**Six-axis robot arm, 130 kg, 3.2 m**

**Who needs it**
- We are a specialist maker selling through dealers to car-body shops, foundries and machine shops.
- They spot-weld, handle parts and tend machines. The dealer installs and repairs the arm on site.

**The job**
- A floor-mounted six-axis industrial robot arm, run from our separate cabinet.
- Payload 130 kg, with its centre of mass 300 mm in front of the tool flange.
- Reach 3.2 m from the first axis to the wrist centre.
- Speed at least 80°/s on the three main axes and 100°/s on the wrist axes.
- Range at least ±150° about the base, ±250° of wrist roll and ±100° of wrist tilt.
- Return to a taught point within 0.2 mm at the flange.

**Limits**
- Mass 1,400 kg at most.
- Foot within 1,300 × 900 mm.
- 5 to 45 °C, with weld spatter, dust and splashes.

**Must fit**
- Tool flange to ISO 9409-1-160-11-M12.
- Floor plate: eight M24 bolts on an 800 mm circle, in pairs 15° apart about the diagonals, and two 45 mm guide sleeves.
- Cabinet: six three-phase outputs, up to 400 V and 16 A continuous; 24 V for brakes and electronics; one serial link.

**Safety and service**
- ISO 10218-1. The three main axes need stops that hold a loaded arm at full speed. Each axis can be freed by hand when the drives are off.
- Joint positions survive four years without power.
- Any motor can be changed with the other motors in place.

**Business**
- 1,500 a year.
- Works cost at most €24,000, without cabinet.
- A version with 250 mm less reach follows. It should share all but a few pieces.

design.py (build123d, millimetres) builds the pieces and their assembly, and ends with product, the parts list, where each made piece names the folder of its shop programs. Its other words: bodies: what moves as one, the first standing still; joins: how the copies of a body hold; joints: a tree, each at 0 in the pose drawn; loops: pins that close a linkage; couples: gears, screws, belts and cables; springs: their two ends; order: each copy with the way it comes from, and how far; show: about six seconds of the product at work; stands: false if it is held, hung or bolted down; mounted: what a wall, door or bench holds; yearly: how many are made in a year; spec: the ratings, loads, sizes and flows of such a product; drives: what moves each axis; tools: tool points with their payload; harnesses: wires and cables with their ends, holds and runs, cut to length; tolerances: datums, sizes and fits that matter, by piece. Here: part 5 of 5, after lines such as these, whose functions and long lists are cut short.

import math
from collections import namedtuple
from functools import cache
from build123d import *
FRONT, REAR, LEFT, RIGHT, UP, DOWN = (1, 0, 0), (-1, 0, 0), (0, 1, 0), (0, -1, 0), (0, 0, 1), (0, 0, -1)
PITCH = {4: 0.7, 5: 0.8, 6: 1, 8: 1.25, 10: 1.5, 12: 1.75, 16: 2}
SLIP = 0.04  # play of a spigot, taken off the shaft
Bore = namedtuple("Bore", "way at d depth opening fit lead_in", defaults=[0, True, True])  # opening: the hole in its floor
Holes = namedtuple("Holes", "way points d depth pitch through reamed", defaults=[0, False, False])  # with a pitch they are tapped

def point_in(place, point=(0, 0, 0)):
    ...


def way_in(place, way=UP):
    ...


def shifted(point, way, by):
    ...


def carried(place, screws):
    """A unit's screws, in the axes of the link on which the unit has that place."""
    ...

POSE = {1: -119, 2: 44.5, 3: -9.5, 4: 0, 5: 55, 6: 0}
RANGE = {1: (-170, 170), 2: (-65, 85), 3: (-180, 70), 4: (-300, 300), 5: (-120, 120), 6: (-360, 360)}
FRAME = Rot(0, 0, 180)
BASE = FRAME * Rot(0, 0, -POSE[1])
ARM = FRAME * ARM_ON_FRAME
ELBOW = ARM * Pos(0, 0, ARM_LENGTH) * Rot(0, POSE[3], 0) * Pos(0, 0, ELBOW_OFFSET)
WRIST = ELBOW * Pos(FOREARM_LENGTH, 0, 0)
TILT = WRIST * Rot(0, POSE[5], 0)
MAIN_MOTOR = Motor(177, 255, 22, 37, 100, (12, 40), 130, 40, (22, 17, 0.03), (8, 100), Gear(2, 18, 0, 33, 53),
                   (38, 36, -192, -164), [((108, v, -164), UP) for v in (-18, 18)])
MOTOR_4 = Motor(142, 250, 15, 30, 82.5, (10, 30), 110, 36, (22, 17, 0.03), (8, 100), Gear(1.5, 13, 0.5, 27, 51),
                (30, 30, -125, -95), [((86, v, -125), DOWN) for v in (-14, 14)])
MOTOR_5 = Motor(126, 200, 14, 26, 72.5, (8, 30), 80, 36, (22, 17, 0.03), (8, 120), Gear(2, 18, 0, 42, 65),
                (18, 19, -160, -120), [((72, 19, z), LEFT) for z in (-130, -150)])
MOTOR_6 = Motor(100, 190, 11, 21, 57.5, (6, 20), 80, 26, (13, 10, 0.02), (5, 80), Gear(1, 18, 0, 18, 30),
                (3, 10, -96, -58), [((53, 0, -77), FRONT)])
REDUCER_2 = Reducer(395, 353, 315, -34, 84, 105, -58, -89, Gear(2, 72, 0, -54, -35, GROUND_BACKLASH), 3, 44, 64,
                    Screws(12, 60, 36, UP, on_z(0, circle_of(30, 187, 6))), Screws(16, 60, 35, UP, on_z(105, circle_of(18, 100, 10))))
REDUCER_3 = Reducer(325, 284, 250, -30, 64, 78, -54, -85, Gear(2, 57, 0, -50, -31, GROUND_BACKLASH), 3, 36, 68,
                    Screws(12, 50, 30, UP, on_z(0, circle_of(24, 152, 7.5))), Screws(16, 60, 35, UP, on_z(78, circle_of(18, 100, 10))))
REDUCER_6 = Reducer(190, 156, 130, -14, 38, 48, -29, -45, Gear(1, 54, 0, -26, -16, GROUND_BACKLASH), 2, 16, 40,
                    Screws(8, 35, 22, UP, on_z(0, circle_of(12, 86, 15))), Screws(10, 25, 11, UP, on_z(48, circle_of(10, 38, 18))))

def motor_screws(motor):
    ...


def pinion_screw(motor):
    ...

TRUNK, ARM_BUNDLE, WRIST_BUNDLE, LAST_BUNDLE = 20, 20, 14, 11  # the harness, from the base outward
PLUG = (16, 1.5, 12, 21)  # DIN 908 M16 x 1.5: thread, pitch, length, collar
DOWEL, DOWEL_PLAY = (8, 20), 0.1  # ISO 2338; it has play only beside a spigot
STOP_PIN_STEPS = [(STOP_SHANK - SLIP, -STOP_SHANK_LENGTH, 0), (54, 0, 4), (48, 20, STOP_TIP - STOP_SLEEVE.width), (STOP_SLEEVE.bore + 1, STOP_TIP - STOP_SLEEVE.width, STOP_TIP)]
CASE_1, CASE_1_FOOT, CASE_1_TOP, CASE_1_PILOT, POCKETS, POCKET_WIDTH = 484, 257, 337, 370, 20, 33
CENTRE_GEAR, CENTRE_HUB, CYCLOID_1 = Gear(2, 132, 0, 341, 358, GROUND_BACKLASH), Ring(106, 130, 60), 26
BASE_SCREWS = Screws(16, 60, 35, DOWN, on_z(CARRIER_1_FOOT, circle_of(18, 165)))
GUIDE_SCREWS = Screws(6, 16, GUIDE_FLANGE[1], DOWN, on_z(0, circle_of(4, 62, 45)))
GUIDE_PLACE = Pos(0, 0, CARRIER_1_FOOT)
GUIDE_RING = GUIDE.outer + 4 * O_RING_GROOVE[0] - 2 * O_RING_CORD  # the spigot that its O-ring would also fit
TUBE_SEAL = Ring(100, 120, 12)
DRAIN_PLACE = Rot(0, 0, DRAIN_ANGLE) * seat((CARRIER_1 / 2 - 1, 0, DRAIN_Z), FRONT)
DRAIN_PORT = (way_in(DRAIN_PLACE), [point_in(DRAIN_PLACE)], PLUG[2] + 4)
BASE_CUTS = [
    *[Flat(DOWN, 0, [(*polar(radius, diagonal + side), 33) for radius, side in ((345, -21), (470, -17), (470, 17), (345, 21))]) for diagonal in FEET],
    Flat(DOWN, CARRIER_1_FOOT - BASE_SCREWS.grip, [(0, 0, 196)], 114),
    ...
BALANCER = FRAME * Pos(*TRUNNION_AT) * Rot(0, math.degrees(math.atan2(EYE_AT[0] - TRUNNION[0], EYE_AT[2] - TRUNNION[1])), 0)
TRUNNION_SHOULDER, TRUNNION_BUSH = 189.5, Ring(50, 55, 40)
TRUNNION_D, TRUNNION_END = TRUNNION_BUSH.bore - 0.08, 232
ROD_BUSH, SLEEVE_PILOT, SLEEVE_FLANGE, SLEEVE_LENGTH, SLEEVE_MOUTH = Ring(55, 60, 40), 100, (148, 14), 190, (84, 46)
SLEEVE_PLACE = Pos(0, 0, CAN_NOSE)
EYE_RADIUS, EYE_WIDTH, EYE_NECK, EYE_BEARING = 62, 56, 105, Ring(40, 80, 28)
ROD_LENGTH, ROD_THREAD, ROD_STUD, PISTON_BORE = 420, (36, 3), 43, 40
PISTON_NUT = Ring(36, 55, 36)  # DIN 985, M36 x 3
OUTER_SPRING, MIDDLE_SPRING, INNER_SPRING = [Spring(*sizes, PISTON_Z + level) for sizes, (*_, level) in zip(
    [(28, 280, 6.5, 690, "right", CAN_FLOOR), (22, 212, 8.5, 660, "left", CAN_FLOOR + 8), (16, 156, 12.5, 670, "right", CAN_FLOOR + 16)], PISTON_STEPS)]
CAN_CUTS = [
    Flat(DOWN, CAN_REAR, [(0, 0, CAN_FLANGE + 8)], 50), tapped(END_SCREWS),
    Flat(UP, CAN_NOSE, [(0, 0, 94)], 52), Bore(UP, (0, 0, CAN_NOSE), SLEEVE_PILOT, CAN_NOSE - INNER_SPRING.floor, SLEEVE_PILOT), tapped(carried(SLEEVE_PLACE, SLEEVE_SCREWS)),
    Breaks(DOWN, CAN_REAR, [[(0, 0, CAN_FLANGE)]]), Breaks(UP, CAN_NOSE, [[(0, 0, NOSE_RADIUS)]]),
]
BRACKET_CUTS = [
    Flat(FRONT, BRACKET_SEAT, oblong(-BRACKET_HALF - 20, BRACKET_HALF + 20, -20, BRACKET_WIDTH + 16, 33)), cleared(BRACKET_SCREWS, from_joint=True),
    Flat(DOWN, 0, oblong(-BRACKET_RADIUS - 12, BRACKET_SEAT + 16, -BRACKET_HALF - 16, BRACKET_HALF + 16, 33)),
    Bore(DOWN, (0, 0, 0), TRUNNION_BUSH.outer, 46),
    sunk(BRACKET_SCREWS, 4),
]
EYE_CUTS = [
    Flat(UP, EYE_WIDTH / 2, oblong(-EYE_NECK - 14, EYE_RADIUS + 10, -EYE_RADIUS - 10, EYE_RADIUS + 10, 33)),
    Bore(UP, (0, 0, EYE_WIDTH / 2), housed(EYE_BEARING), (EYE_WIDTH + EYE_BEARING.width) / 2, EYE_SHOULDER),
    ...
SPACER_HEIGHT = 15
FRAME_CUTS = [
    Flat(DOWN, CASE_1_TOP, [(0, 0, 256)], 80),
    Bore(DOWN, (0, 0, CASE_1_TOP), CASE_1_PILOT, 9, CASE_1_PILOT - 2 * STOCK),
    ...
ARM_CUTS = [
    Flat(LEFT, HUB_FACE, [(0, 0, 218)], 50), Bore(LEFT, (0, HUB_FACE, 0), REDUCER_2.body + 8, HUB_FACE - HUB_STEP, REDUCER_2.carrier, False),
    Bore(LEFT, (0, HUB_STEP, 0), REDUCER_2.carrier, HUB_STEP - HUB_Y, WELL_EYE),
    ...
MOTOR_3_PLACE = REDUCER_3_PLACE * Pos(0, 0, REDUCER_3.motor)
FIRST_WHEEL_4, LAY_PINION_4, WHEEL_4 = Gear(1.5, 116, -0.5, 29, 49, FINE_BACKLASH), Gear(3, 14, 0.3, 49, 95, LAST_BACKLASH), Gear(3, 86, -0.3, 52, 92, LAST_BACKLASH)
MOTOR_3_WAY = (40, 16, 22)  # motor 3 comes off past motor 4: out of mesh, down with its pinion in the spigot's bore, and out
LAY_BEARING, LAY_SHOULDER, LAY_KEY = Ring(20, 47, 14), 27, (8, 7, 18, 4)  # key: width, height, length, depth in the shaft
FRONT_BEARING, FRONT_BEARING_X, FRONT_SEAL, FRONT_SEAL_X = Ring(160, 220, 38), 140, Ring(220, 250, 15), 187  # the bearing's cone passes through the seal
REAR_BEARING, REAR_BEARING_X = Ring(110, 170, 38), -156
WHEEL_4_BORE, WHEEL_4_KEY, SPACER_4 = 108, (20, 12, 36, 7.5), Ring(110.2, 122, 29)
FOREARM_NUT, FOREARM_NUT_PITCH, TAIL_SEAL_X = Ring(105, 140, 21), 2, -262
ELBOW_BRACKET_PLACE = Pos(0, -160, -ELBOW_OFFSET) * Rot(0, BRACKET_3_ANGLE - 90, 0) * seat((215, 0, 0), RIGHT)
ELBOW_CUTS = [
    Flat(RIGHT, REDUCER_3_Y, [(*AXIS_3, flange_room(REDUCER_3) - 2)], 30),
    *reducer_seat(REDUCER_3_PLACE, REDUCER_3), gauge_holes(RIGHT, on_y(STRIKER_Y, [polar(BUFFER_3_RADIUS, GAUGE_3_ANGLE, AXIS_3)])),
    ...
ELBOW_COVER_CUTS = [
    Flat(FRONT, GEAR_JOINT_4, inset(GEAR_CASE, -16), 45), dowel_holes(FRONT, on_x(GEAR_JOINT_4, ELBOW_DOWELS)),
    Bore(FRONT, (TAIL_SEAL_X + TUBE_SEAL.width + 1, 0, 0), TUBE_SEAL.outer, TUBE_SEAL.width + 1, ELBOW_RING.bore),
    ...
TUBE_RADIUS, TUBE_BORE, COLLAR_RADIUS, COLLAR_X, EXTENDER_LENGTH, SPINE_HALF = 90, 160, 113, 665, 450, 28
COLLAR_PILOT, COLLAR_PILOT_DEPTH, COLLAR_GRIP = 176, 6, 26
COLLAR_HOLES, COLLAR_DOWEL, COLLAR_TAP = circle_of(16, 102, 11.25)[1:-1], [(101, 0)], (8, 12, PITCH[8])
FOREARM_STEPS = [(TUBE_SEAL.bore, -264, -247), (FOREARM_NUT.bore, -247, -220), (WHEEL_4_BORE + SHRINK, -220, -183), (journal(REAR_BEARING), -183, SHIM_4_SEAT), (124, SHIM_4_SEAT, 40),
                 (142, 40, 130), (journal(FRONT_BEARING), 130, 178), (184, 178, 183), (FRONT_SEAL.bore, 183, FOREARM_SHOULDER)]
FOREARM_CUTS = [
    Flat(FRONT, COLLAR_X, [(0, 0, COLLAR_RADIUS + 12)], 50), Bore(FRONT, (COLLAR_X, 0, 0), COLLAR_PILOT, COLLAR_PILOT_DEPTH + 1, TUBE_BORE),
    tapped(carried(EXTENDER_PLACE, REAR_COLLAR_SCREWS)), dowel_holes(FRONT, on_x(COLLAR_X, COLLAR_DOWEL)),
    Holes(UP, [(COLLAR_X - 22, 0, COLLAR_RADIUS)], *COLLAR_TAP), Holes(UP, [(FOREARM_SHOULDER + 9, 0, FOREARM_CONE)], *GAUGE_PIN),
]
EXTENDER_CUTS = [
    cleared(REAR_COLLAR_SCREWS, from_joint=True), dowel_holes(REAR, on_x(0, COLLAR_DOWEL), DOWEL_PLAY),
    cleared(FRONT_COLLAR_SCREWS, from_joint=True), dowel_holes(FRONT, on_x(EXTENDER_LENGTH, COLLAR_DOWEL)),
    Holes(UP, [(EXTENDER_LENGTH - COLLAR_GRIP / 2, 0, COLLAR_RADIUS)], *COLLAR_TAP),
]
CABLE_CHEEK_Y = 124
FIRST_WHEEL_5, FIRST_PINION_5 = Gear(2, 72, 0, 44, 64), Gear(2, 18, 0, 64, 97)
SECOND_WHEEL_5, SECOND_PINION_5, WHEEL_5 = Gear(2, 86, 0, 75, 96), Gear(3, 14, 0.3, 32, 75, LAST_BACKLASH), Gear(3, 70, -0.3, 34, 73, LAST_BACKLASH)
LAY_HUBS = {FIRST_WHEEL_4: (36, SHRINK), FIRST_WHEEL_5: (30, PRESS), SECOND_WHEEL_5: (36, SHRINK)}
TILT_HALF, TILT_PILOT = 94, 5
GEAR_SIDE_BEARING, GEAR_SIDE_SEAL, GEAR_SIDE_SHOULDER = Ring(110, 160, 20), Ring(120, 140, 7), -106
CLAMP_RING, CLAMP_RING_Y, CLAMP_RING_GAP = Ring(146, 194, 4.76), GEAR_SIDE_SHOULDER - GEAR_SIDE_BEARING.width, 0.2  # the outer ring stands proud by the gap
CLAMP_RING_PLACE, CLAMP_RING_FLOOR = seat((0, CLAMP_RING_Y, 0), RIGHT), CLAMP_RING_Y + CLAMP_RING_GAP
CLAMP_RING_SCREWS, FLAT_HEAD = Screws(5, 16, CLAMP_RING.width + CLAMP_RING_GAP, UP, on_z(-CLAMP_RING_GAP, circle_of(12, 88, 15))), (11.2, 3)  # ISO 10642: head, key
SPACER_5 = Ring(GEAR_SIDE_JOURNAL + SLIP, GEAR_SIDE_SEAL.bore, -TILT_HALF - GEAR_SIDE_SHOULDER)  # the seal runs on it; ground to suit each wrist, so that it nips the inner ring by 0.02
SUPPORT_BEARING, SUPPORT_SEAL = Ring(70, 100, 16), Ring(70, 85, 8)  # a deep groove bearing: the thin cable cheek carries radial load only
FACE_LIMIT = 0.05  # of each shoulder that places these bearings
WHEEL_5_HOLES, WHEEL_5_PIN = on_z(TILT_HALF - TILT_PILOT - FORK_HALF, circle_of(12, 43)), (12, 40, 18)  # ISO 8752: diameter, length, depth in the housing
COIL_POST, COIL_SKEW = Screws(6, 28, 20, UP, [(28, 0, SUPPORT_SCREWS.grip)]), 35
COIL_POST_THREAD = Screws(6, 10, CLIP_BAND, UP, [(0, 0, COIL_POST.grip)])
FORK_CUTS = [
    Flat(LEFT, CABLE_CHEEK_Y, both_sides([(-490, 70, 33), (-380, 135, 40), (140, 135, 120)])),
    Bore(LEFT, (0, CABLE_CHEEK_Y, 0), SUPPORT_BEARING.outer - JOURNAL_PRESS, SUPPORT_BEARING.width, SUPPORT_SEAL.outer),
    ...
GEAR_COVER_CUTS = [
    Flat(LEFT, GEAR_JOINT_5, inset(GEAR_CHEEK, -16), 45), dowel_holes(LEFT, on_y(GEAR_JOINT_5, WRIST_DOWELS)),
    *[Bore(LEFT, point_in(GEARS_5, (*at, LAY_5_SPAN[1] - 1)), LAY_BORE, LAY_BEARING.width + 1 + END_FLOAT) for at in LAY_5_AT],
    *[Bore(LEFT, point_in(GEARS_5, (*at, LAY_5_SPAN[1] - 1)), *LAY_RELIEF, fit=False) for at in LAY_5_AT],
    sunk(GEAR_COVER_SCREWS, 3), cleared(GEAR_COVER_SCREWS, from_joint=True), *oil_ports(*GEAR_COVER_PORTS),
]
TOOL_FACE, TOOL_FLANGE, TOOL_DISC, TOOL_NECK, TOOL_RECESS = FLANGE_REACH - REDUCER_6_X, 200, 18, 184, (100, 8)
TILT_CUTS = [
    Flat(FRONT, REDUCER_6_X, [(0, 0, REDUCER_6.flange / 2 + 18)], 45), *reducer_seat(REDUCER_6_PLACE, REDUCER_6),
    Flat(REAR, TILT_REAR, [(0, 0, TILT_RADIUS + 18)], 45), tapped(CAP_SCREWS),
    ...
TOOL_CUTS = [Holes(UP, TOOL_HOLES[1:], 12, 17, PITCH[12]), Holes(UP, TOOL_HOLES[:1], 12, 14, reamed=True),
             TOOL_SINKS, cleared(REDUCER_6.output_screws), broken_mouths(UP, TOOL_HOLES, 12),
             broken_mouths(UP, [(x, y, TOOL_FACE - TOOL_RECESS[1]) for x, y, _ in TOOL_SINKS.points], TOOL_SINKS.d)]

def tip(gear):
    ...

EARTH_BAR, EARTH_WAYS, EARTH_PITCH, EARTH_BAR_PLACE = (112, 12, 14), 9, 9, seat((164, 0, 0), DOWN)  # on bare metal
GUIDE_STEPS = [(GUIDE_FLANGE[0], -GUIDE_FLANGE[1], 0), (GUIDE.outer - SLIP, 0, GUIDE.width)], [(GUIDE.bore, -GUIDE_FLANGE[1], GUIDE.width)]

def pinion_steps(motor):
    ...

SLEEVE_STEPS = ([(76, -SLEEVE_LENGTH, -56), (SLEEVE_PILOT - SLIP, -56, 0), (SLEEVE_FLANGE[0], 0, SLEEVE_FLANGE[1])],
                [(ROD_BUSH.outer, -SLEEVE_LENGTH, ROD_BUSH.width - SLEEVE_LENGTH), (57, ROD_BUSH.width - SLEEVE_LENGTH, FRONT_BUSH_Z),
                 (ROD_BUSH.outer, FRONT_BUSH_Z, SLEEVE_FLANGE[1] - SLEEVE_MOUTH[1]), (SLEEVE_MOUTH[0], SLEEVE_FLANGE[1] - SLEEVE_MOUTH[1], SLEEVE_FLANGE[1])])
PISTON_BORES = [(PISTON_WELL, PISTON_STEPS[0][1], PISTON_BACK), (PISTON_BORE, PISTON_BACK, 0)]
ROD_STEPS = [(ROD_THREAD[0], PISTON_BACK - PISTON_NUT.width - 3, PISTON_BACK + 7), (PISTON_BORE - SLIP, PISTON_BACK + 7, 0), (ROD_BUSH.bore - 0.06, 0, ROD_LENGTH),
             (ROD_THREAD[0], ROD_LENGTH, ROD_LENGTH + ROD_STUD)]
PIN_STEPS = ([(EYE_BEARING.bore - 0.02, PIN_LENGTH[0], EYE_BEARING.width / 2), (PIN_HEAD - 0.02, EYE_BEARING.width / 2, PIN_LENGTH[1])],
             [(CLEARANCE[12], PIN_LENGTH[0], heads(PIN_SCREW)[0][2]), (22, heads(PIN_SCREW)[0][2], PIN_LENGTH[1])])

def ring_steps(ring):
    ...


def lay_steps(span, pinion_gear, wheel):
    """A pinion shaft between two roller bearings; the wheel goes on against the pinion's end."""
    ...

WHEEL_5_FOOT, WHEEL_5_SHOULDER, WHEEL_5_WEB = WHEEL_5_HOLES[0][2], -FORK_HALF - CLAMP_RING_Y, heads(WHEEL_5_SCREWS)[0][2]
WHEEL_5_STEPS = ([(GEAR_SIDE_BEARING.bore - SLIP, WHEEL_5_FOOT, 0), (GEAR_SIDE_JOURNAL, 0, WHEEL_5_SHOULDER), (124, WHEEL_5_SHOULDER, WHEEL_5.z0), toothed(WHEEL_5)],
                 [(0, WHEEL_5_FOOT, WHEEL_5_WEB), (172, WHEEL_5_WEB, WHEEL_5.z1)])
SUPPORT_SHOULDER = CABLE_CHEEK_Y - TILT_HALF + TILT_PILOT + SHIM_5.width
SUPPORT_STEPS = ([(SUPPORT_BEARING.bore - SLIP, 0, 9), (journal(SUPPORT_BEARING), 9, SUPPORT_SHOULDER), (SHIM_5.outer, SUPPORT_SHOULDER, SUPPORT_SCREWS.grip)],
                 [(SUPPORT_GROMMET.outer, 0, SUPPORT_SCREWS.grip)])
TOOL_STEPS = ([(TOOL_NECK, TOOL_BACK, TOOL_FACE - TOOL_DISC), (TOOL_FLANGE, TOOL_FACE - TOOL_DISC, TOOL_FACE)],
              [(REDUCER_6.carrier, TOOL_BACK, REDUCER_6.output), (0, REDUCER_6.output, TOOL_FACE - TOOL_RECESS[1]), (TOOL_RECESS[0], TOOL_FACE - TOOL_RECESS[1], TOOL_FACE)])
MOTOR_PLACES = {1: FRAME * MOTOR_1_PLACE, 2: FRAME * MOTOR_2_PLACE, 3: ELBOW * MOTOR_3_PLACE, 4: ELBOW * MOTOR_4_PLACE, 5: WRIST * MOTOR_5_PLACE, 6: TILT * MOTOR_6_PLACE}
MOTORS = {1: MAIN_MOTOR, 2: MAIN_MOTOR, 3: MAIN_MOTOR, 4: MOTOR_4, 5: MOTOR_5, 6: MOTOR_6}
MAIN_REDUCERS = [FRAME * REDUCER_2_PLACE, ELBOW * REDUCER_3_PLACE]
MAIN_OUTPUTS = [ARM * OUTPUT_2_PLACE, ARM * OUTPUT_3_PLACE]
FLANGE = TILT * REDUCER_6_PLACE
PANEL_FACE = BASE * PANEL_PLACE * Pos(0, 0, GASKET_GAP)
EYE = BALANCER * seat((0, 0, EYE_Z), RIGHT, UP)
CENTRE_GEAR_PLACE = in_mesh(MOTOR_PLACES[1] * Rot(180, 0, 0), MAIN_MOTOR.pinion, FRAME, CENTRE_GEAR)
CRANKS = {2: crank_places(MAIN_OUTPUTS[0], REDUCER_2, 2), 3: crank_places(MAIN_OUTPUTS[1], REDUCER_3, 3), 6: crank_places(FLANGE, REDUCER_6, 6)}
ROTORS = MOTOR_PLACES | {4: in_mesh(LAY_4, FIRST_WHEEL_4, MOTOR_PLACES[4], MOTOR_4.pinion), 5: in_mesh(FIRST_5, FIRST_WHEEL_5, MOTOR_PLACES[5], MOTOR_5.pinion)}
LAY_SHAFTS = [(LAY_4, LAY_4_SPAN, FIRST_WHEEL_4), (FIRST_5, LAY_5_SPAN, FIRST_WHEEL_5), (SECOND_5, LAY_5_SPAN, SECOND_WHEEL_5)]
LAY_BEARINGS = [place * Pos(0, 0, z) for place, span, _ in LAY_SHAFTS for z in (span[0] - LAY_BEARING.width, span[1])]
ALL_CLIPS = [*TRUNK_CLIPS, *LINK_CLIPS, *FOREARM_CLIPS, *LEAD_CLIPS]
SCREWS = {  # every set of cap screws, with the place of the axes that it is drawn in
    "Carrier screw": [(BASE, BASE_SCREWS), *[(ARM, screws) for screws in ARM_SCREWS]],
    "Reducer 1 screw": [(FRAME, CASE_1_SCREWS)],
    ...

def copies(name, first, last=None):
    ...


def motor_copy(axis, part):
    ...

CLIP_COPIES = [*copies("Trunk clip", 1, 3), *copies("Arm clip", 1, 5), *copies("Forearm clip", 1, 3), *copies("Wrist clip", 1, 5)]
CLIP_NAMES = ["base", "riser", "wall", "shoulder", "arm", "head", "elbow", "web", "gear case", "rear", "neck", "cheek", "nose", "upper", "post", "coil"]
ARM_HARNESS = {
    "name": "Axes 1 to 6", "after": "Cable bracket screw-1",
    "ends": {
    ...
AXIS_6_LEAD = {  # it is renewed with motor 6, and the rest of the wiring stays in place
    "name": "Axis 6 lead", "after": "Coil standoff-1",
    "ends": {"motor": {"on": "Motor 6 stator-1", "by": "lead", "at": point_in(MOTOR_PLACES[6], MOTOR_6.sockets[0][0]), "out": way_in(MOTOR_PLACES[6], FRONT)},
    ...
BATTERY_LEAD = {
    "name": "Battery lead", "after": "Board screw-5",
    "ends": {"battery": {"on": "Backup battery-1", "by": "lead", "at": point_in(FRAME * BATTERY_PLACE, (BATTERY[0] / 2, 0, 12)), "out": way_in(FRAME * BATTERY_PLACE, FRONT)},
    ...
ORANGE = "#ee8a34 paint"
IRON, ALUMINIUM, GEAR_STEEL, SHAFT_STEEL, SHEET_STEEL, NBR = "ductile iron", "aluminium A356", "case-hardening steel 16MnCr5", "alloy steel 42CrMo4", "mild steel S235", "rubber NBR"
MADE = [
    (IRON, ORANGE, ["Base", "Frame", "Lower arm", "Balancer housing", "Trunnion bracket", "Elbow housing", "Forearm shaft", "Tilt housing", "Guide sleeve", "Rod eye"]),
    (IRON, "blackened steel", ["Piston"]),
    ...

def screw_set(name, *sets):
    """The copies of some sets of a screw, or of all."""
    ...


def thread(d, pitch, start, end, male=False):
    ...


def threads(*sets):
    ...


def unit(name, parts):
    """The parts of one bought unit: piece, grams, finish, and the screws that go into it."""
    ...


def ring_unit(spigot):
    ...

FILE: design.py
def motor_unit(name, motor, kilograms, rating):
    sold = f"AC servo motor {rating}, 400 V, with resolver and thermistor"
    return unit(sold, [(f"{name} stator", 670 * kilograms, ORANGE), (f"{name} rotor", 260 * kilograms, "bright steel", pinion_screw(motor)),
                       (f"{name} brake", 50 * kilograms, "blackened steel"), (f"{name} resolver", 20 * kilograms, "copper")]) | {f"{name} O-ring": ring_unit(motor.spigot)}


def bearing_unit(name, kind, size, grams, rating):
    return unit(f"{kind}, {size.bore} x {size.outer} x {size.width}, {rating} kN", [(f"{name} {ring} ring", grams / 2, "ground steel") for ring in ("outer", "inner")])


def soft_part(name, grams, finish="black rubber"):
    return {"bought": name, "material": NBR, "finish": finish, "grams": grams}


def seal_unit(size, grams):
    return soft_part(f"rotary shaft seal {size.bore} x {size.outer} x {size.width}, type A, nbr", grams)


PAINTED_SCREWS = {"Stop screw", "Main motor screw", "Motor 4 screw", "Collar screw", "Trunnion screw", "Sleeve screw", "Wrist cover screw", "Rear plate screw", "Reducer 6 screw", "Elbow cover screw"}
PIECES = {
    **{name: {"folder": name.lower().replace(" ", "_"), "material": material, "finish": finish} for material, finish, names in MADE for name in names},
    **motor_unit("Main motor", MAIN_MOTOR, 27, "7 kW, 26 N m rated, 78 N m peak, to 3900 rpm, holding brake 50 N m"),
    **motor_unit("Motor 4", MOTOR_4, 18, "3 kW, 20 N m rated, 50 N m peak, to 2000 rpm, holding brake 24 N m"),
    **motor_unit("Motor 5", MOTOR_5, 11, "2.3 kW, 11.5 N m rated, 28 N m peak, to 2500 rpm, holding brake 14 N m"),
    **motor_unit("Motor 6", MOTOR_6, 6.5, "1.8 kW, 5.2 N m rated, 15 N m peak, to 4000 rpm, holding brake 7 N m"),
    **unit("hollow cycloidal reducer with main bearings and oil drain, 26 to 1, 4900 N m rated, 12250 N m peak, tilting moment 34000 N m", [
        ("Reducer 1 case", 42000, ORANGE), ("Reducer 1 carrier", 66000, ORANGE, BASE_SCREWS, carried(GUIDE_PLACE, GUIDE_SCREWS)), ("Reducer 1 centre gear", 7000, "grey steel")]),
    **unit("cycloidal reducer size 700 with main bearings, 257 to 1, 7000 N m rated, 17500 N m peak, tilting moment 15000 N m, 30000 N m momentary", [
        ("Reducer 2 case", 30000, "blackened steel"), ("Reducer 2 carrier", 63000, "bright steel", REDUCER_2.output_screws), ("Reducer 2 crank", 3000, "grey steel")]),
    **unit("cycloidal reducer size 500 with main bearings, 216 to 1, 4900 N m rated, 12250 N m peak, tilting moment 11000 N m", [
        ("Reducer 3 case", 17000, "blackened steel"), ("Reducer 3 carrier", 33000, "bright steel", REDUCER_3.output_screws), ("Reducer 3 crank", 2000, "grey steel")]),
    **unit("cycloidal reducer size 60 with main bearings, 121 to 1, 600 N m rated, 1500 N m peak, tilting moment 2000 N m", [
        ("Reducer 6 case", 3400, ORANGE), ("Reducer 6 carrier", 5000, "bright steel", REDUCER_6.output_screws), ("Reducer 6 crank", 250, "grey steel")]),
    "Guide O-ring": ring_unit(GUIDE_RING), "Reducer 1 O-ring": ring_unit(CASE_1_PILOT),
    "Reducer 2 O-ring": ring_unit(REDUCER_2.body), "Reducer 3 O-ring": ring_unit(REDUCER_3.body), "Reducer 6 O-ring": ring_unit(REDUCER_6.body),
    **bearing_unit("Front bearing", "taper roller bearing 32932", FRONT_BEARING, 4200, 530),
    **bearing_unit("Rear bearing", "taper roller bearing 32022", REAR_BEARING, 3050, 390),
    **bearing_unit("Roller bearing", "cylindrical roller bearing NJ204 C3", LAY_BEARING, 110, 25),
    **bearing_unit("Gear side bearing", "crossed roller bearing RB11020 CC0, preloaded", GEAR_SIDE_BEARING, 1560, 34),
    **bearing_unit("Support bearing", "sealed deep groove ball bearing 61914-2RS C3", SUPPORT_BEARING, 340, 23),
    **bearing_unit("Eye bearing", "sealed spherical roller bearing BS2-2208-2RS", EYE_BEARING, 570, 90),
    "Tube seal": seal_unit(TUBE_SEAL, 90), "Forearm seal": seal_unit(FRONT_SEAL, 260), "Gear side seal": seal_unit(GEAR_SIDE_SEAL, 70), "Support seal": seal_unit(SUPPORT_SEAL, 40),
    **{name: soft_part(f"polyurethane {kind}", grams, "#ee8a34 rubber") | {"material": "TPU"} for name, kind, grams in (
        ("Axis 2 buffer", "buffer block 60 x 48 x 86 with two steel bushes for M6, 75 Shore D", 320), ("Axis 3 buffer", "buffer block 40 x 48 x 44 with two steel bushes for M6, 95 Shore A", 110),
        ("Stop sleeve", "spring sleeve 39 x 50 x 34, 95 Shore A", 30))},
    "Bulkhead grommet": soft_part(f"split rubber cable grommet {WRIST_BUNDLE} for a 38 hole, with sealing gel", 18),
    "Button boot": soft_part("snap-in rubber boot for a 10 mm push button, 14 hole", 1),
    "Damper sleeve": {"bought": "flanged compression limiter for M6, 10 x 22", "material": "steel", "finish": "zinc steel"},
    "Box grommet": soft_part("split rubber cable grommet 22 for a 38 hole", 15), "Trunnion grommet": soft_part(f"split rubber cable grommet {LAST_BUNDLE} for a 36 bore", 12),
    **{name: {"bought": f"wrapped plain bush ISO 3547, {bush.bore} x {bush.outer} x {bush.width}, PTFE-lined bronze", "material": "bronze", "finish": "bronze", "grams": 130}
       for name, bush in (("Rod bush", ROD_BUSH), ("Trunnion bush", TRUNNION_BUSH))},
    "Forearm lock nut": {"bought": "slotted nut KMFE 21 with locking screw, M105 x 2", "material": "steel", "finish": "bright steel", "grams": 950,
                         "threads": [thread(FOREARM_NUT.bore, FOREARM_NUT_PITCH, (0, 0, 0), (0, 0, FOREARM_NUT.width))]},
    "Piston nut": {"bought": "self-locking hexagon nut DIN 985, M36 x 3", "material": "steel", "finish": "zinc steel", "grams": 415, "threads": [thread(*ROD_THREAD, (0, 0, 0), (0, 0, PISTON_NUT.width))]},
    "Forearm key": {"bought": "parallel key DIN 6885 B 20 x 12 x 36", "material": "steel C45", "finish": "bright steel"},
    "Wheel key": {"bought": "parallel key DIN 6885 A 8 x 7 x 18", "material": "steel C45", "finish": "bright steel"},
    "Eye circlip": {"bought": "internal circlip DIN 472 80 x 2.5", "material": "spring steel", "finish": "blackened steel", "flexible": True},
    "Collar washer": {"bought": "ISO7089 M10", "finish": ORANGE},
    "Stop washer": {"bought": "large washer ISO 7093 for M12, 13 x 37 x 3", "material": "steel", "finish": ORANGE},
    "Clamp ring screw": {"bought": f"ISO10642 M{CLAMP_RING_SCREWS.size}x{CLAMP_RING_SCREWS.length}", "finish": "blackened steel"},
    "Axis 5 wheel pin": {"bought": f"heavy slotted spring pin ISO 8752, {WHEEL_5_PIN[0]} x {WHEEL_5_PIN[1]}", "material": "spring steel", "finish": "blackened steel"},
    "Coil standoff": {"bought": f"hexagon standoff M6 x {COIL_POST.grip}, male and female", "material": "steel", "finish": "zinc steel",
                      "threads": [thread(6, PITCH[6], (0, 0, 0), (0, 0, COIL_POST.grip - COIL_POST.length), True), *threads(COIL_POST_THREAD)]},
    "Dowel": {"bought": f"ISO2338 {DOWEL[0]}x{DOWEL[1]}"},
    "Oil plug": {"bought": "screw plug DIN908 M16x1.5 with bonded seal, hexagon socket 8", "material": "steel", "finish": ORANGE, "grams": 22,
                 "threads": [thread(*PLUG[:2], (0, 0, 0), (0, 0, -PLUG[2]), True)]},
    **{name: {"bought": f"cushioned steel cable clamp for a {d} mm bundle, M6", "material": "steel", "finish": "zinc steel", "grams": d}
       for name, d in (("Trunk clip", TRUNK), ("Arm clip", ARM_BUNDLE), ("Forearm clip", WRIST_BUNDLE), ("Wrist clip", LAST_BUNDLE))},
    "Power socket": {"bought": "heavy-duty bulkhead connector size 24 B, 46 crimp contacts and leading PE, 16 A 500 V", "material": "aluminium", "finish": "grey paint", "grams": 320},
    "Earth bar": {"bought": f"earth terminal bar, {EARTH_WAYS} ways to 10 mm2, two fixing holes for M6", "material": "brass", "finish": "nickel", "grams": 140},
    "Signal socket": {"bought": "M23 flange socket, 12 contacts", "material": "brass", "finish": "nickel", "grams": 60},
    "Backup battery": {"bought": "lithium primary battery pack 7.2 V 2.6 Ah with fuse and lead", "material": "ABS", "finish": "black plastic", "grams": 50},
    "Brake release button": {"bought": "sealed PCB push button 12 x 12, 3 A 30 V DC", "material": "PA6", "finish": "black plastic", "grams": 4},
    "Board standoff": {"bought": "hexagon standoff M4 x 15, tapped through", "material": "brass", "finish": "nickel", "threads": [thread(4, PITCH[4], (0, 0, 0), (0, 0, SPACER_HEIGHT))]},
    **{name: {"bought": f"ISO4762 M{sets[0][1].size}x{sets[0][1].length}", "finish": ORANGE if name in PAINTED_SCREWS else "blackened steel"} for name, sets in SCREWS.items()},
}
PIECES["Reducer 1 carrier"]["threads"].append(thread(*PLUG[:2], point_in(DRAIN_PLACE), point_in(DRAIN_PLACE, (0, 0, -DRAIN_PORT[2]))))
PIECES["Pull rod"]["threads"] = [thread(*ROD_THREAD, (0, 0, z0), (0, 0, z1), True) for _, z0, z1 in ROD_STEPS[::3]]
PIECES["Forearm shaft"]["threads"] = [thread(FOREARM_NUT.bore, FOREARM_NUT_PITCH, *[(x, 0, 0) for x in FOREARM_STEPS[1][1:]], True)]
PIECES["Rod eye"]["threads"] = [thread(*ROD_THREAD, (-EYE_NECK, 0, 0), (ROD_STUD + 5 - EYE_NECK, 0, 0))]


def pinion_copies(axis):
    return [f"Main pinion-{axis}", f"Main pinion screw-{axis}"] if axis < 4 else [f"Axis {axis} pinion-1", f"Pinion {axis} screw-1"]


def motor_fixings(axis):
    return ("Main motor screw", axis - 1) if axis < 4 else (f"Motor {axis} screw", 0)


def motor_body(axis):
    return [*[motor_copy(axis, part) for part in ("stator", "brake", "resolver", "O-ring")], *screw_set(*motor_fixings(axis))]


def clip_copies(*names):
    """Cable clips with their screws."""
    return [copy for k in map(CLIP_NAMES.index, names) for copy in (CLIP_COPIES[k], *screw_set("Clip screw", k))]


def one_each(*names):
    return [f"{name}-1" for name in names]


LAY_NAMES = [("axis 4 lay shaft", "Axis 4 pinion shaft-1", "Axis 4 first wheel-1"), ("axis 5 first shaft", "Axis 5 first shaft-1", "Axis 5 first wheel-1"),
             ("axis 5 second shaft", "Axis 5 second shaft-1", "Axis 5 second wheel-1")]
CRANK_COPIES = {axis: copies(f"Reducer {axis} crank", 1, len(places)) for axis, places in CRANKS.items()}
CRANK_CARRIERS = {2: "lower arm", 3: "lower arm", 6: "flange"}
CYCLOID_OUTPUTS = {2: "Reducer 2 carrier-1", 3: "Reducer 3 case-1", 6: "Reducer 6 carrier-1"}
MOTOR_BODIES = {1: "frame", 2: "frame", 3: "elbow", 4: "elbow", 5: "forearm", 6: "tilt"}

BODIES = {
    "base": one_each("Base", "Reducer 1 carrier", "Cable guide", "Guide O-ring", "Connector plate", "Stop pin", "Stop sleeve", "Stop washer", "Stop screw", "Guide liner"),
    "frame": [*one_each("Frame", "Reducer 1 case", "Tube seal", "Shoulder cable bracket", "Loop guard", "Box grommet", "Measurement board",
                        "Backup battery", "Brake release board", "Board cover", "Board cover gasket", "Button guard", "Reducer 2 case", "Reducer 1 O-ring", "Reducer 2 O-ring"),
              *copies("Button boot", 1, 6), *copies("Brake release button", 1, 6), *copies("Board standoff", 1, 4), *copies("Trunnion bracket", 1, 2),
              *copies("Trunnion bush", 1, 2), *copies("Axis 2 buffer", 1, 2), *copies("Oil plug", 1, 3), *motor_body(1), *motor_body(2), *screw_set("Reducer 1 screw"),
              *screw_set("Reducer 2 screw"), *screw_set("Cover screw", 2), *screw_set("Board screw"), *screw_set("Guard screw"), *screw_set("Axis 2 buffer screw"),
              *screw_set("Cable bracket screw", 0, 2), *screw_set("Trunnion screw"), *clip_copies("riser", "wall", "shoulder")],
    "lower arm": [*one_each("Lower arm", "Arm cover", "Eye pin", "Eye spacer", "Eye pin screw", "Eye bearing inner ring", "Reducer 2 carrier", "Reducer 3 carrier"), "Earth screw-3",
                  *copies("Axis 3 buffer", 1, 2), *screw_set("Carrier screw", 1, 2), *screw_set("Lid screw", 1), *screw_set("Buffer screw"),
                  *clip_copies("arm", "head")],
    "elbow": [*one_each("Elbow housing", "Elbow cover", "Elbow cable bracket", "Front bearing outer ring", "Rear bearing outer ring", "Forearm seal", "Reducer 3 case", "Reducer 3 O-ring"),
              "Tube seal-2", *copies("Roller bearing outer ring", 1, 2), *copies("Oil plug", 4, 7),
              *copies("Dowel", 1, 2), *motor_body(3), *motor_body(4), *screw_set("Reducer 3 screw"), *screw_set("Elbow cover screw"), *screw_set("Cable bracket screw", 1),
              *clip_copies("elbow", "web", "gear case", "rear")],
    "forearm": [*one_each("Forearm shaft", "Extender", "Wrist fork", "Wrist gear cover", "Cable cover gasket", "Wrist cable cover", "Bulkhead grommet", "Wrist damper", "Axis 4 wheel",
                          "Axis 4 spacer", "Axis 4 shim", "Forearm lock nut", "Forearm key", "Front bearing inner ring", "Rear bearing inner ring", "Gear side bearing outer ring",
                          "Support bearing outer ring", "Gear side seal", "Support seal"), *copies("Damper sleeve", 1, 2),
                *copies("Roller bearing outer ring", 3, 6), "Bearing clamp ring-1", "Coil standoff-2", *copies("Clamp ring screw", 1, len(CLAMP_RING_SCREWS.points)),
                *copies("Oil plug", 8, 9), *copies("Dowel", 3, 6), *motor_body(5), *screw_set("Collar screw"),
                *copies("Collar washer", 1, 2 * len(COLLAR_HOLES)), *screw_set("Wrist cover screw"), *screw_set("Wrist damper screw"), *clip_copies("neck", "cheek", "nose", "upper", "post")],
    "tilt": [*one_each("Tilt housing", "Axis 5 wheel", "Support trunnion", "Trunnion grommet", "Motor 6 cap", "Motor cap gasket", "Gear side bearing inner ring", "Support bearing inner ring",
                       "Reducer 6 case", "Axis 5 shim", "Axis 5 spacer", "Coil standoff", "Reducer 6 O-ring"), *copies("Axis 5 wheel pin", 1, 2), *clip_copies("coil"),
             "Oil plug-10", *motor_body(6), *screw_set("Axis 5 wheel screw"), *screw_set("Support screw"), *screw_set("Motor cap screw"), *screw_set("Reducer 6 screw")],
    "flange": [*one_each("Tool flange", "Reducer 6 carrier"), *screw_set("Tool flange screw")],
    "balancer": [*one_each("Balancer housing", "Balancer rear plate", "Balancer cover", "Guide sleeve", "Outer spring", "Middle spring", "Inner spring"), *copies("Rod bush", 1, 2),
                 *screw_set("Rear plate screw"), *screw_set("Sleeve screw"), *screw_set("Lid screw", 0)],
    "balancer rod": one_each("Pull rod", "Piston", "Piston nut", "Rod eye", "Eye bearing outer ring", "Eye circlip"),
    "centre gear": ["Reducer 1 centre gear-1"],
    **{f"rotor {axis}": [motor_copy(axis, "rotor"), *pinion_copies(axis)] for axis in MOTORS},
    **{f"crank {axis}{letter}": [copy] for axis, cranks in CRANK_COPIES.items() for letter, copy in zip("abc", cranks)},
    **{body: [lay_shaft, wheel, f"Wheel key-{k + 1}", *copies("Roller bearing inner ring", 2 * k + 1, 2 * k + 2)] for k, (body, lay_shaft, wheel) in enumerate(LAY_NAMES)},
}


def hinge(name, on, moves, place, way=UP):
    return {"name": name, "type": "hinge", "on": on, "moves": moves, "at": point_in(place), "axis": way_in(place, way)}


def robot_axis(axis, on, moves, place, way):
    return hinge(f"axis {axis}", on, moves, place, way) | {"range": [end - POSE[axis] for end in RANGE[axis]]}


JOINTS = [
    robot_axis(1, "base", "frame", Pos(0, 0, CASE_1_FOOT + 40), UP), robot_axis(2, "frame", "lower arm", MAIN_OUTPUTS[0], DOWN),
    robot_axis(3, "lower arm", "elbow", MAIN_OUTPUTS[1], DOWN), robot_axis(4, "elbow", "forearm", ELBOW, FRONT),
    robot_axis(5, "forearm", "tilt", WRIST, LEFT), robot_axis(6, "tilt", "flange", FLANGE, UP),
    hinge("balancer swing", "frame", "balancer", BALANCER, LEFT),
    {"name": "balancer stroke", "type": "slide", "on": "balancer", "moves": "balancer rod", "at": point_in(BALANCER * SLEEVE_PLACE), "axis": way_in(BALANCER)},
    hinge("centre gear", "frame", "centre gear", CENTRE_GEAR_PLACE * Pos(0, 0, CENTRE_GEAR.z0)),
    *[hinge(f"rotor {axis}", body, f"rotor {axis}", ROTORS[axis]) for axis, body in MOTOR_BODIES.items()],
    *[hinge(f"crank {axis}{letter}", CRANK_CARRIERS[axis], f"crank {axis}{letter}", place) for axis, places in CRANKS.items() for letter, place in zip("abc", places)],
    *[hinge(body, on, body, place * Pos(0, 0, span[0])) for (body, *_), (place, span, _), on in zip(LAY_NAMES, LAY_SHAFTS, ("elbow", "forearm", "forearm"))],
]


def spur_stage(follows, pinion_copy, pinion_gear, drive, wheel_copy, wheel):
    return {"follows": follows, "drive": drive, "ratio": -wheel.teeth / pinion_gear.teeth, "between": [pinion_copy, wheel_copy]}

def cycloid_stage(axis, reducer, sense):
    """Seen from the carrier, the cranks turn back once for each pin; the pinion turns once more than the gears give."""
    ratio = 1 + reducer.pins * reducer.crank.teeth / MOTORS[axis].pinion.teeth
    return [*[{"follows": f"crank {axis}{letter}", "drive": f"axis {axis}", "ratio": -sense * reducer.pins, "between": [copy, CYCLOID_OUTPUTS[axis]], "unit": True}
              for letter, copy in zip("abc", CRANK_COPIES[axis])],
            {"follows": f"rotor {axis}", "drive": f"crank {axis}a", "ratio": -ratio / reducer.pins, "between": [pinion_copies(axis)[0], CRANK_COPIES[axis][0]]}]


COUPLES = [
    {"follows": "centre gear", "drive": "axis 1", "ratio": CYCLOID_1, "between": ["Reducer 1 centre gear-1", "Reducer 1 carrier-1"], "unit": True},
    spur_stage("rotor 1", "Main pinion-1", MAIN_MOTOR.pinion, "centre gear", "Reducer 1 centre gear-1", CENTRE_GEAR) | {"ratio": CENTRE_GEAR.teeth / MAIN_MOTOR.pinion.teeth},
    *cycloid_stage(2, REDUCER_2, -1), *cycloid_stage(3, REDUCER_3, 1), *cycloid_stage(6, REDUCER_6, 1),
    spur_stage("axis 4 lay shaft", "Axis 4 pinion shaft-1", LAY_PINION_4, "axis 4", "Axis 4 wheel-1", WHEEL_4) | {"ratio": WHEEL_4.teeth / LAY_PINION_4.teeth},
    spur_stage("rotor 4", "Axis 4 pinion-1", MOTOR_4.pinion, "axis 4 lay shaft", "Axis 4 first wheel-1", FIRST_WHEEL_4),
    spur_stage("axis 5 second shaft", "Axis 5 second shaft-1", SECOND_PINION_5, "axis 5", "Axis 5 wheel-1", WHEEL_5) | {"ratio": WHEEL_5.teeth / SECOND_PINION_5.teeth},
    spur_stage("axis 5 first shaft", "Axis 5 first shaft-1", FIRST_PINION_5, "axis 5 second shaft", "Axis 5 second wheel-1", SECOND_WHEEL_5),
    spur_stage("rotor 5", "Axis 5 pinion-1", MOTOR_5.pinion, "axis 5 first shaft", "Axis 5 first wheel-1", FIRST_WHEEL_5),
]

# Seals, bushes, dowels and the grommet are sold oversize for their bores, but are drawn at their nominal sizes
PRESSED = {  # what is pressed into or onto each piece
    "Frame-1": ["Tube seal-1"], "Trunnion bracket-1": ["Trunnion bush-1"], "Trunnion bracket-2": ["Trunnion bush-2"], "Guide sleeve-1": copies("Rod bush", 1, 2),
    "Rod eye-1": ["Eye bearing outer ring-1"], "Stop pin-1": ["Stop sleeve-1"],
    "Elbow housing-1": [*one_each("Front bearing outer ring", "Rear bearing outer ring", "Forearm seal", "Roller bearing outer ring"), *copies("Dowel", 1, 2)],
    "Elbow cover-1": ["Tube seal-2", "Roller bearing outer ring-2"], "Extender-1": ["Dowel-4"],
    "Forearm shaft-1": ["Front bearing inner ring-1", "Rear bearing inner ring-1", "Axis 4 wheel-1", "Dowel-3"],
    "Wrist fork-1": [*one_each("Gear side bearing outer ring", "Support bearing outer ring", "Gear side seal", "Support seal"), "Roller bearing outer ring-3", "Roller bearing outer ring-5",
                     *copies("Dowel", 5, 6)],
    "Wrist gear cover-1": ["Roller bearing outer ring-4", "Roller bearing outer ring-6"],
    "Tilt housing-1": copies("Axis 5 wheel pin", 1, 2), "Cable guide-1": ["Guide liner-1"],
    **{motor_copy(axis, "rotor"): pinion_copies(axis)[:1] for axis in MOTORS},
    "Support trunnion-1": ["Support bearing inner ring-1", "Trunnion grommet-1"],
    **{lay_shaft: [wheel, *copies("Roller bearing inner ring", 2 * k + 1, 2 * k + 2)] for k, (_, lay_shaft, wheel) in enumerate(LAY_NAMES)},
}


def put(names, place, way, travel):
    return {"put": [names] if isinstance(names, str) else names, "from": way_in(place, way), "travel": travel}


def drive_in(name, k=0):
    place, screws = SCREWS[name][k]
    return put(screw_set(name, k), place, screws.way, screws.length + 10)


def aside(name, first, *steps):
    return {"group": name, "steps": [{"put": [first] if isinstance(first, str) else first}, *steps]}


def both_rings(name, n=1):  # a roller bearing that comes apart has each ring pressed home before the two meet
    return [f"{name} outer ring-{n}", f"{name} inner ring-{n}"]


def ready_reducer(axis, place):
    """place: the case's seat, with z pointing out of it."""
    name = f"Reducer {axis}"
    return aside(name.lower(), [*one_each(f"{name} case", f"{name} carrier"), *CRANK_COPIES[axis]], put(f"{name} O-ring-1", place, DOWN, 60))


def fit_motor(axis, travel, *then):
    place, (pinion_copy, screw) = MOTOR_PLACES[axis], pinion_copies(axis)
    way_out = [shifted((0, 0, 0), way_in(place, DOWN), travel), *then]
    return [aside(f"motor {axis}", [motor_copy(axis, part) for part in ("stator", "rotor", "brake", "resolver")], put(motor_copy(axis, "O-ring"), place, UP, 20),
                  put(pinion_copy, place, UP, 40), put(screw, place, UP, 110)), {"put": [f"@motor {axis}"], "path": way_out}, drive_in(*motor_fixings(axis))]


def fit_motor_3():
    """It goes on and comes off with motor 4 in place; its screws are brought in from below."""
    out, down, further = MOTOR_3_WAY
    *steps, _ = fit_motor(3, out, *[way_in(ELBOW, move) for move in ((0, 0, -down), (0, further, 0), (0, 0, -150))])
    screws = carried(MOTOR_3_PLACE, motor_screws(MAIN_MOTOR))
    return steps + [{"put": [screw], "path": [way_in(ELBOW, move) for move in ((0, screws.length + 10, 0), (x / 2, 0, 0), (0, 0, -200))]}
                    for screw, (x, *_) in zip(screw_set(*motor_fixings(3)), screws.points)]


def fit_lay_shaft(k):
    """Wheel and both inner rings go on at the bench press, with the shaft's end on the anvil. The shaft then slips into its rollers without force."""
    (body, lay_shaft, wheel), (place, _, gear) = LAY_NAMES[k], LAY_SHAFTS[k]
    return [aside(body, lay_shaft, put(f"Wheel key-{k + 1}", place, FRONT, 30), put(wheel, place, UP if gear is SECOND_WHEEL_5 else DOWN, 70),
                  put(f"Roller bearing inner ring-{2 * k + 1}", place, DOWN, 30), put(f"Roller bearing inner ring-{2 * k + 2}", place, UP, 30)),
            put(f"@{body}", place, UP, 120)]


def fit_rollers(*numbers):
    """Outer rings with their rollers, pressed into the bare housing (odd numbers) or cover (even) on the press table."""
    return [put(f"Roller bearing outer ring-{n}", LAY_BEARINGS[n - 1], UP if n % 2 else DOWN, 100) for n in numbers]


def fit_collar_screws(k):
    """They are brought in sideways, between the extender's flanges."""
    place, screws = SCREWS["Collar screw"][k]
    return [{"put": [copy], "path": [way_in(place, shifted((0, 0, 0), screws.way, screws.length + 10)), way_in(place, (0, y, z))]}
            for screw, (_, y, z) in zip(screw_set("Collar screw", k), screws.points) for copy in (screw.replace("screw", "washer"), screw)]


def fit_clips():
    return [step for k, (place, clip) in enumerate(ALL_CLIPS) for step in (put(CLIP_COPIES[k], place, clip.way, 30), drive_in("Clip screw", k))]


ORDER = [
    {"put": ["Base-1"]},
    aside("reducer 1", one_each("Reducer 1 case", "Reducer 1 carrier", "Reducer 1 centre gear"), put("Reducer 1 O-ring-1", FRAME, UP, 30), put("Guide O-ring-1", FRAME, DOWN, 20)),
    aside("cable guide", "Cable guide-1", put("Guide liner-1", FRAME, UP, 240)),
    aside("turntable", "Frame-1", put("Tube seal-1", FRAME, DOWN, 60), put("@reducer 1", FRAME, DOWN, 60),
          drive_in("Reducer 1 screw"), put("@cable guide", FRAME, DOWN, 250), drive_in("Cover screw", 0)),
    put("Stop pin-1", BASE, UP, 130), put("Stop washer-1", BASE, UP, 190), drive_in("Stop screw"), put("Stop sleeve-1", BASE, UP, 50),
    put("@turntable", FRAME, UP, 200), drive_in("Carrier screw", 0), put("Oil plug-11", BASE * DRAIN_PLACE, UP, 30),
    put("Box grommet-1", FRAME, REAR, 30), put("Measurement board-1", FRAME, RIGHT, 120), drive_in("Board screw", 0),
    put("Backup battery-1", FRAME, RIGHT, 120), drive_in("Board screw", 1), put("Oil plug-1", FRAME, UP, 30), put(copies("Oil plug", 2, 3), FRAME, LEFT, 30),
    ready_reducer(2, MAIN_REDUCERS[0]), put("@reducer 2", FRAME, RIGHT, 150), drive_in("Reducer 2 screw"),
    *fit_motor(1, 28, way_in(FRAME, (0, 20, 0)), (0, 0, 400)), *fit_motor(2, 120),
    put(copies("Axis 2 buffer", 1, 2), FRAME, RIGHT, 50), drive_in("Axis 2 buffer screw", 0), drive_in("Axis 2 buffer screw", 1),
    put("Lower arm-1", ARM, RIGHT, 80), drive_in("Carrier screw", 1), put(copies("Axis 3 buffer", 1, 2), ARM, LEFT, 80), drive_in("Buffer screw", 0), drive_in("Buffer screw", 1),

    ready_reducer(3, MAIN_REDUCERS[1]),
    aside("elbow", "Elbow housing-1", *fit_rollers(1), put(both_rings("Front bearing"), ELBOW, FRONT, 80), put("Forearm seal-1", ELBOW, FRONT, 30),
          put("@reducer 3", ELBOW, RIGHT, 150), drive_in("Reducer 3 screw"), put(copies("Oil plug", 4, 5), ELBOW, LEFT, 30)),
    put("@elbow", ELBOW, LEFT, 200), drive_in("Carrier screw", 2),
    put("Forearm shaft-1", ELBOW, FRONT, 500), put("Axis 4 shim-1", ELBOW, REAR, 170), put(both_rings("Rear bearing"), ELBOW, REAR, 170), put("Axis 4 spacer-1", ELBOW, REAR, 130),
    put("Forearm key-1", ELBOW, LEFT, 20), *fit_lay_shaft(0), put("Axis 4 wheel-1", ELBOW, REAR, 100),
    put("Forearm lock nut-1", ELBOW, REAR, 60), put(copies("Dowel", 1, 2), ELBOW, REAR, 30),
    aside("elbow cover", "Elbow cover-1", *fit_rollers(2), put("Tube seal-2", ELBOW, FRONT, 70), put(copies("Oil plug", 6, 7), ELBOW, REAR, 30)),
    put("@elbow cover", ELBOW, REAR, 80), drive_in("Elbow cover screw"), *fit_motor(4, 70, way_in(ELBOW, (0, 200, 0))),
    *fit_motor_3(),
    put("Elbow cable bracket-1", ELBOW * ELBOW_BRACKET_PLACE, FRONT, 100), drive_in("Cable bracket screw", 1),

    put("Dowel-3", ELBOW, FRONT, 30), put("Extender-1", ELBOW, FRONT, 40), *fit_collar_screws(0), put("Dowel-4", ELBOW, FRONT, 30),
    aside("fork", "Wrist fork-1", *fit_rollers(3, 5), put("Bulkhead grommet-1", WRIST, REAR, 40)), put("@fork", WRIST, FRONT, 40), *fit_collar_screws(1),
    put("Wrist damper-1", WRIST, FRONT, 400), put(copies("Damper sleeve", 1, 2), WRIST, FRONT, 40), drive_in("Wrist damper screw"),
    put("Gear side seal-1", WRIST, RIGHT, 90), put("Support seal-1", WRIST, LEFT, 50),
    aside("tilt", "Tilt housing-1", put("Oil plug-10", TILT, RIGHT, 30)), put("@tilt", WRIST, FRONT, 300),
    put("Axis 5 spacer-1", WRIST, RIGHT, 90), put(both_rings("Gear side bearing"), WRIST, RIGHT, 80), put("Bearing clamp ring-1", WRIST, RIGHT, 60),
    put(copies("Clamp ring screw", 1, len(CLAMP_RING_SCREWS.points)), WRIST, RIGHT, 70),
    put("Axis 5 wheel-1", WRIST, RIGHT, 100), drive_in("Axis 5 wheel screw"),  # on a film of flange sealant, which is not drawn
    put(copies("Axis 5 wheel pin", 1, 2), WRIST, RIGHT, 110),
    *fit_motor(6, 240), aside("support", "Support trunnion-1", put("Axis 5 shim-1", WRIST, RIGHT, 50), put(both_rings("Support bearing"), WRIST, RIGHT, 50)),
    put("@support", WRIST, LEFT, 60),  # with a sleeve that passes over the trunnion's head and bears on the outer ring
    drive_in("Support screw"), put(copies("Coil standoff", 1, 2), WRIST, LEFT, 20),
    ready_reducer(6, FLANGE), put("@reducer 6", FLANGE, UP, 60), drive_in("Reducer 6 screw"),
    put("Tool flange-1", FLANGE, UP, 30), drive_in("Tool flange screw"),
    *fit_lay_shaft(1), *fit_lay_shaft(2), *fit_motor(5, 320), put(copies("Dowel", 5, 6), WRIST, RIGHT, 30),
    aside("gear cover", "Wrist gear cover-1", *fit_rollers(4, 6)), put("@gear cover", WRIST, RIGHT, 60), drive_in("Wrist cover screw", 0),
    put(copies("Oil plug", 8, 9), WRIST, RIGHT, 30),
    put("Shoulder cable bracket-1", FRAME, RIGHT, 120), drive_in("Cable bracket screw", 0), *fit_clips(), drive_in("Earth screw", 1), drive_in("Earth screw", 2),

    aside("connector plate", "Connector plate-1", put("Power socket-1", PANEL_FACE, UP, 30), drive_in("Socket screw", 0), put("Signal socket-1", PANEL_FACE, UP, 30),
          drive_in("Socket screw", 1), put("Earth bar-1", PANEL_FACE, DOWN, 30), drive_in("Earth bar screw"), drive_in("Earth screw")),
    put("Connector gasket-1", PANEL_FACE, UP, 120), put("@connector plate", PANEL_FACE, UP, 120), drive_in("Cover screw", 1),
    aside("brake release unit", "Brake release board-1", put(copies("Brake release button", 1, 6), FRAME, RIGHT, 20), put(copies("Board standoff", 1, 4), FRAME, RIGHT, 20),
          drive_in("Board screw", 2), put("Board cover-1", FRAME, RIGHT, 30), put(copies("Button boot", 1, 6), FRAME, RIGHT, 20),
          put("Button guard-1", FRAME, RIGHT, 20), drive_in("Guard screw")),
    put("Board cover gasket-1", FRAME, RIGHT, 40), put("@brake release unit", FRAME, RIGHT, 60), drive_in("Cover screw", 2),
    put("Trunnion grommet-1", WRIST, LEFT, 60), put("Motor cap gasket-1", TILT, REAR, 70), put("Motor 6 cap-1", TILT, REAR, 80), drive_in("Motor cap screw"),
    put("Cable cover gasket-1", WRIST, LEFT, 60), put("Wrist cable cover-1", WRIST, LEFT, 60), drive_in("Wrist cover screw", 1),
    put("Arm cover-1", ARM, RIGHT, 30), drive_in("Lid screw", 1),

    # A press pushes the piston in through the rear plate's hole until that plate is screwed down. Four jacking screws in the plate then hold the rod out,
    # and keep it from turning while the eye is screwed on. They come out once the eye is pinned, and the cover closes their holes.
    aside("guide", "Guide sleeve-1", put("Rod bush-1", BALANCER, DOWN, 60), put("Rod bush-2", BALANCER, UP, 100)),
    aside("piston", "Pull rod-1", put("Piston-1", BALANCER, DOWN, 90), put("Piston nut-1", BALANCER, DOWN, 40)),
    aside("eye", "Rod eye-1", put("Eye spacer-1", EYE, UP, 70), put(both_rings("Eye bearing"), EYE, UP, 60), put("Eye circlip-1", EYE, UP, 30)),
    aside("balancer", "Balancer housing-1", put("@guide", BALANCER, UP, 220), drive_in("Sleeve screw"), put("Outer spring-1", BALANCER, DOWN, 500),
          put("Middle spring-1", BALANCER, DOWN, 500), put("Inner spring-1", BALANCER, DOWN, 500),
          put("@piston", BALANCER, DOWN, 620), put("Balancer rear plate-1", BALANCER, DOWN, 30), drive_in("Rear plate screw"), put("@eye", BALANCER, UP, 60),
          put("Trunnion bush-1", BALANCER, LEFT, 60), put("Trunnion bracket-1", BALANCER, LEFT, 60), put("Trunnion bush-2", BALANCER, RIGHT, 60), put("Trunnion bracket-2", BALANCER, RIGHT, 60)),
    {"put": ["@balancer"], "path": [way_in(FRAME, (0, -2, 0)), way_in(FRAME, (-700, 0, 35))]}, drive_in("Trunnion screw", 0), drive_in("Trunnion screw", 1),
    put("Eye pin-1", ARM, RIGHT, 140), drive_in("Eye pin screw"), put("Balancer cover-1", BALANCER, DOWN, 30), drive_in("Lid screw", 0),
    put("Loop guard-1", FRAME, RIGHT, 80), drive_in("Cable bracket screw", 2),
]

# At full load and reach axis 2 carries 11.7 kN m. Net of the balancer its drive holds 5.2 kN m at most anywhere in the range, or 5.6 with the load 300 mm off the flange.
# The balancer tilts reducer 2 with 10.5 kN m at most: 14.7 with the rated torque of axis 1, and 22.5 for the moment of its peak.
DRIVES = {1: (4200, 12000, 100), 2: (5680, 14200, 90), 3: (4780, 12250, 90), 4: (1040, 2590, 170), 5: (1040, 2500, 120), 6: (525, 1500, 190)}  # N m rated, peak; degrees a second


def gauged(cuts, **limits):
    """Pilots, dowel holes and the seats of bearings and seals are H7."""
    seats = [(cut.at, cut) for cut in cuts if isinstance(cut, Bore) and cut.fit]
    dowels = [(point, cut) for cut in cuts if isinstance(cut, Holes) and cut.reamed for point in cut.points]
    return [{"at": [round(v, 2) for v in shifted(at, cut.way, -3)], "d": cut.d, "size": "H7", "ra": 1.6} | limits for at, cut in seats + dowels]


def fitted(size, *steps, way=UP):
    """Turned or ground seats. The band lies on the diameter as drawn, which has the fit's play or interference in it."""
    return [{"at": shifted((0, 0, 0), way, (start + end) / 2), "d": d, "size": size, "ra": 0.8} for d, start, end in steps]


GEAR_CASES = [("Frame", FRAME_CUTS, 0.1), ("Elbow housing", ELBOW_CUTS, 0.08), ("Elbow cover", ELBOW_COVER_CUTS, 0.06), ("Wrist fork", FORK_CUTS, 0.085),
              ("Wrist gear cover", GEAR_COVER_CUTS, 0.04), ("Tilt housing", TILT_CUTS, 0.04)]  # with the zone in which their bores lie
FITS = {
    **{name: gauged(cuts) for name, cuts in (("Base", BASE_CUTS), ("Lower arm", ARM_CUTS), ("Trunnion bracket", BRACKET_CUTS), ("Rod eye", EYE_CUTS))},
    **{name: gauged(cuts, position=zone) for name, cuts, zone in GEAR_CASES},
    "Balancer housing": gauged(CAN_CUTS) + [fit for way in (LEFT, RIGHT) for fit in fitted("h8", (TRUNNION_D, TRUNNION_SHOULDER, TRUNNION_END), way=way)],
    "Forearm shaft": gauged(FOREARM_CUTS) + fitted("h6", *FOREARM_STEPS[2:4], FOREARM_STEPS[6], way=FRONT) + fitted("h9", *FOREARM_STEPS[::8], way=FRONT),
    "Extender": gauged(EXTENDER_CUTS) + fitted("h7", *[(COLLAR_PILOT - SLIP, x, x + COLLAR_PILOT_DEPTH) for x in (-COLLAR_PILOT_DEPTH, EXTENDER_LENGTH)], way=FRONT),
    "Tool flange": gauged(TOOL_CUTS) + fitted("H7", *TOOL_STEPS[1][::2]),
    **{name: fitted("h5", pinion_steps(MOTORS[axis])[0][1]) for axis, name in enumerate(("Main pinion", "Axis 4 pinion", "Axis 5 pinion", "Axis 6 pinion"), 3)},
    **{name: fitted("h5", *[step for step in lay_steps(span, gear, wheel) if step[0] not in (tip(gear), LAY_SHOULDER)]) for name, gear, (_, span, wheel) in zip(
        ("Axis 4 pinion shaft", "Axis 5 first shaft", "Axis 5 second shaft"), (LAY_PINION_4, FIRST_PINION_5, SECOND_PINION_5), LAY_SHAFTS)},
    **{name: fitted("H6", (bore, gear.z0, gear.z1)) for name, (gear, (bore, _)) in zip(("Axis 4 first wheel", "Axis 5 first wheel", "Axis 5 second wheel"), LAY_HUBS.items())},
    "Axis 4 wheel": fitted("H6", (WHEEL_4_BORE, WHEEL_4.z0, WHEEL_4.z1)), "Axis 5 spacer": fitted("h8", *ring_steps(SPACER_5)[0]) + fitted("H7", *ring_steps(SPACER_5)[1]),
    "Axis 5 wheel": fitted("h5", *WHEEL_5_STEPS[0][:2]), "Support trunnion": fitted("h6", *SUPPORT_STEPS[0][:2]), "Eye pin": fitted("h7", *PIN_STEPS[0]),
    "Stop pin": fitted("h7", STOP_PIN_STEPS[0]), "Cable guide": fitted("h8", GUIDE_STEPS[0][1]), "Pull rod": fitted("h7", *ROD_STEPS[1:3]), "Piston": fitted("H8", PISTON_BORES[1]),
    "Guide sleeve": fitted("h7", SLEEVE_STEPS[0][1]) + fitted("H7", *SLEEVE_STEPS[1][::2]),
}
SHOULDERS = {  # a point on each face that places the bearings of axis 5
    "Wrist fork": [(GEAR_SIDE_BEARING.outer / 2 - 4, GEAR_SIDE_SHOULDER, 0), (CLAMP_RING.outer / 2 - 4, CLAMP_RING_FLOOR, 0), (SUPPORT_BEARING.outer / 2 - 3, CABLE_CHEEK_Y - SUPPORT_BEARING.width, 0)],
    "Tilt housing": [(0, TILT_PILOT - TILT_HALF, 0), (SPACER_5.outer / 2 - 2, -TILT_HALF, 0), (SUPPORT_BEARING.bore / 2 - 3, TILT_HALF - TILT_PILOT, 0)],
    "Axis 5 wheel": [(0, 0, WHEEL_5_FOOT), (GEAR_SIDE_BEARING.bore / 2 + 3, 0, WHEEL_5_SHOULDER)],
    "Support trunnion": [(SUPPORT_BEARING.bore / 2 - 3, 0, 0), (SUPPORT_BEARING.bore / 2 + 2, 0, SUPPORT_SHOULDER)],
}
TOLERANCES = {name: {"general": "ISO 2768-mK", "features": features + [{"at": at, "place": FACE_LIMIT} for at in SHOULDERS.get(name, ())]} for name, features in FITS.items()} | {
    "together": [["Elbow housing", "Elbow cover"], ["Wrist fork", "Wrist gear cover"]]}

product = {
    "name": "Six-axis industrial robot arm, 130 kg, 3.2 m",
    "yearly": 1500,
    "pieces": PIECES,
    "bodies": BODIES,
    "joins": [*[[copy, host, "press"] for host, pressed in PRESSED.items() for copy in pressed],
              *[[button, "Brake release board-1", "solder"] for button in copies("Brake release button", 1, 6)]],
    "joints": JOINTS,
    "loops": [{"between": ["balancer rod", "lower arm"], "at": point_in(EYE), "axis": way_in(EYE)}],
    "couples": COUPLES,
    "springs": [{"copy": name, "from": ["balancer rod", point_in(BALANCER, (0, 0, spring.seat))], "to": ["balancer", point_in(BALANCER, (0, 0, spring.floor))]}
                for name, spring in (("Outer spring-1", OUTER_SPRING), ("Middle spring-1", MIDDLE_SPRING), ("Inner spring-1", INNER_SPRING))],
    "drives": [{"joint": f"axis {axis}", "by": [motor_copy(axis, "stator"), motor_copy(axis, "rotor")], "rated": rated, "peak": peak, "speed": speed, "brake": True}
               for axis, (rated, peak, speed) in DRIVES.items()],
    "tools": [{"on": "Tool flange-1", "at": point_in(FLANGE, (0, 0, TOOL_FACE)), "payload_kg": 130}],
    "harnesses": [ARM_HARNESS, AXIS_6_LEAD, BATTERY_LEAD],
    "order": ORDER,
    "tolerances": TOLERANCES,
    "show": [
        {"move": {"axis 2": 10, "axis 3": 4, "axis 5": -14}, "seconds": 1},
        {"move": {"axis 2": -35, "axis 3": -5, "axis 5": 40, "axis 6": 90}, "seconds": 1.2},
        {"move": {"axis 1": 119, "axis 2": -20, "axis 3": -25, "axis 4": 90, "axis 5": -95, "axis 6": -90}, "seconds": 2},
        {"move": {f"axis {axis}": 0 for axis in POSE}, "seconds": 2},
    ],
    "stands": False,
    "mounted": ["Base-1"],
    "spec": {"grams": 1400000, "mates": [["Tool flange-1", "PCD 160"], ["Base-1", "PCD 800"]]},
}
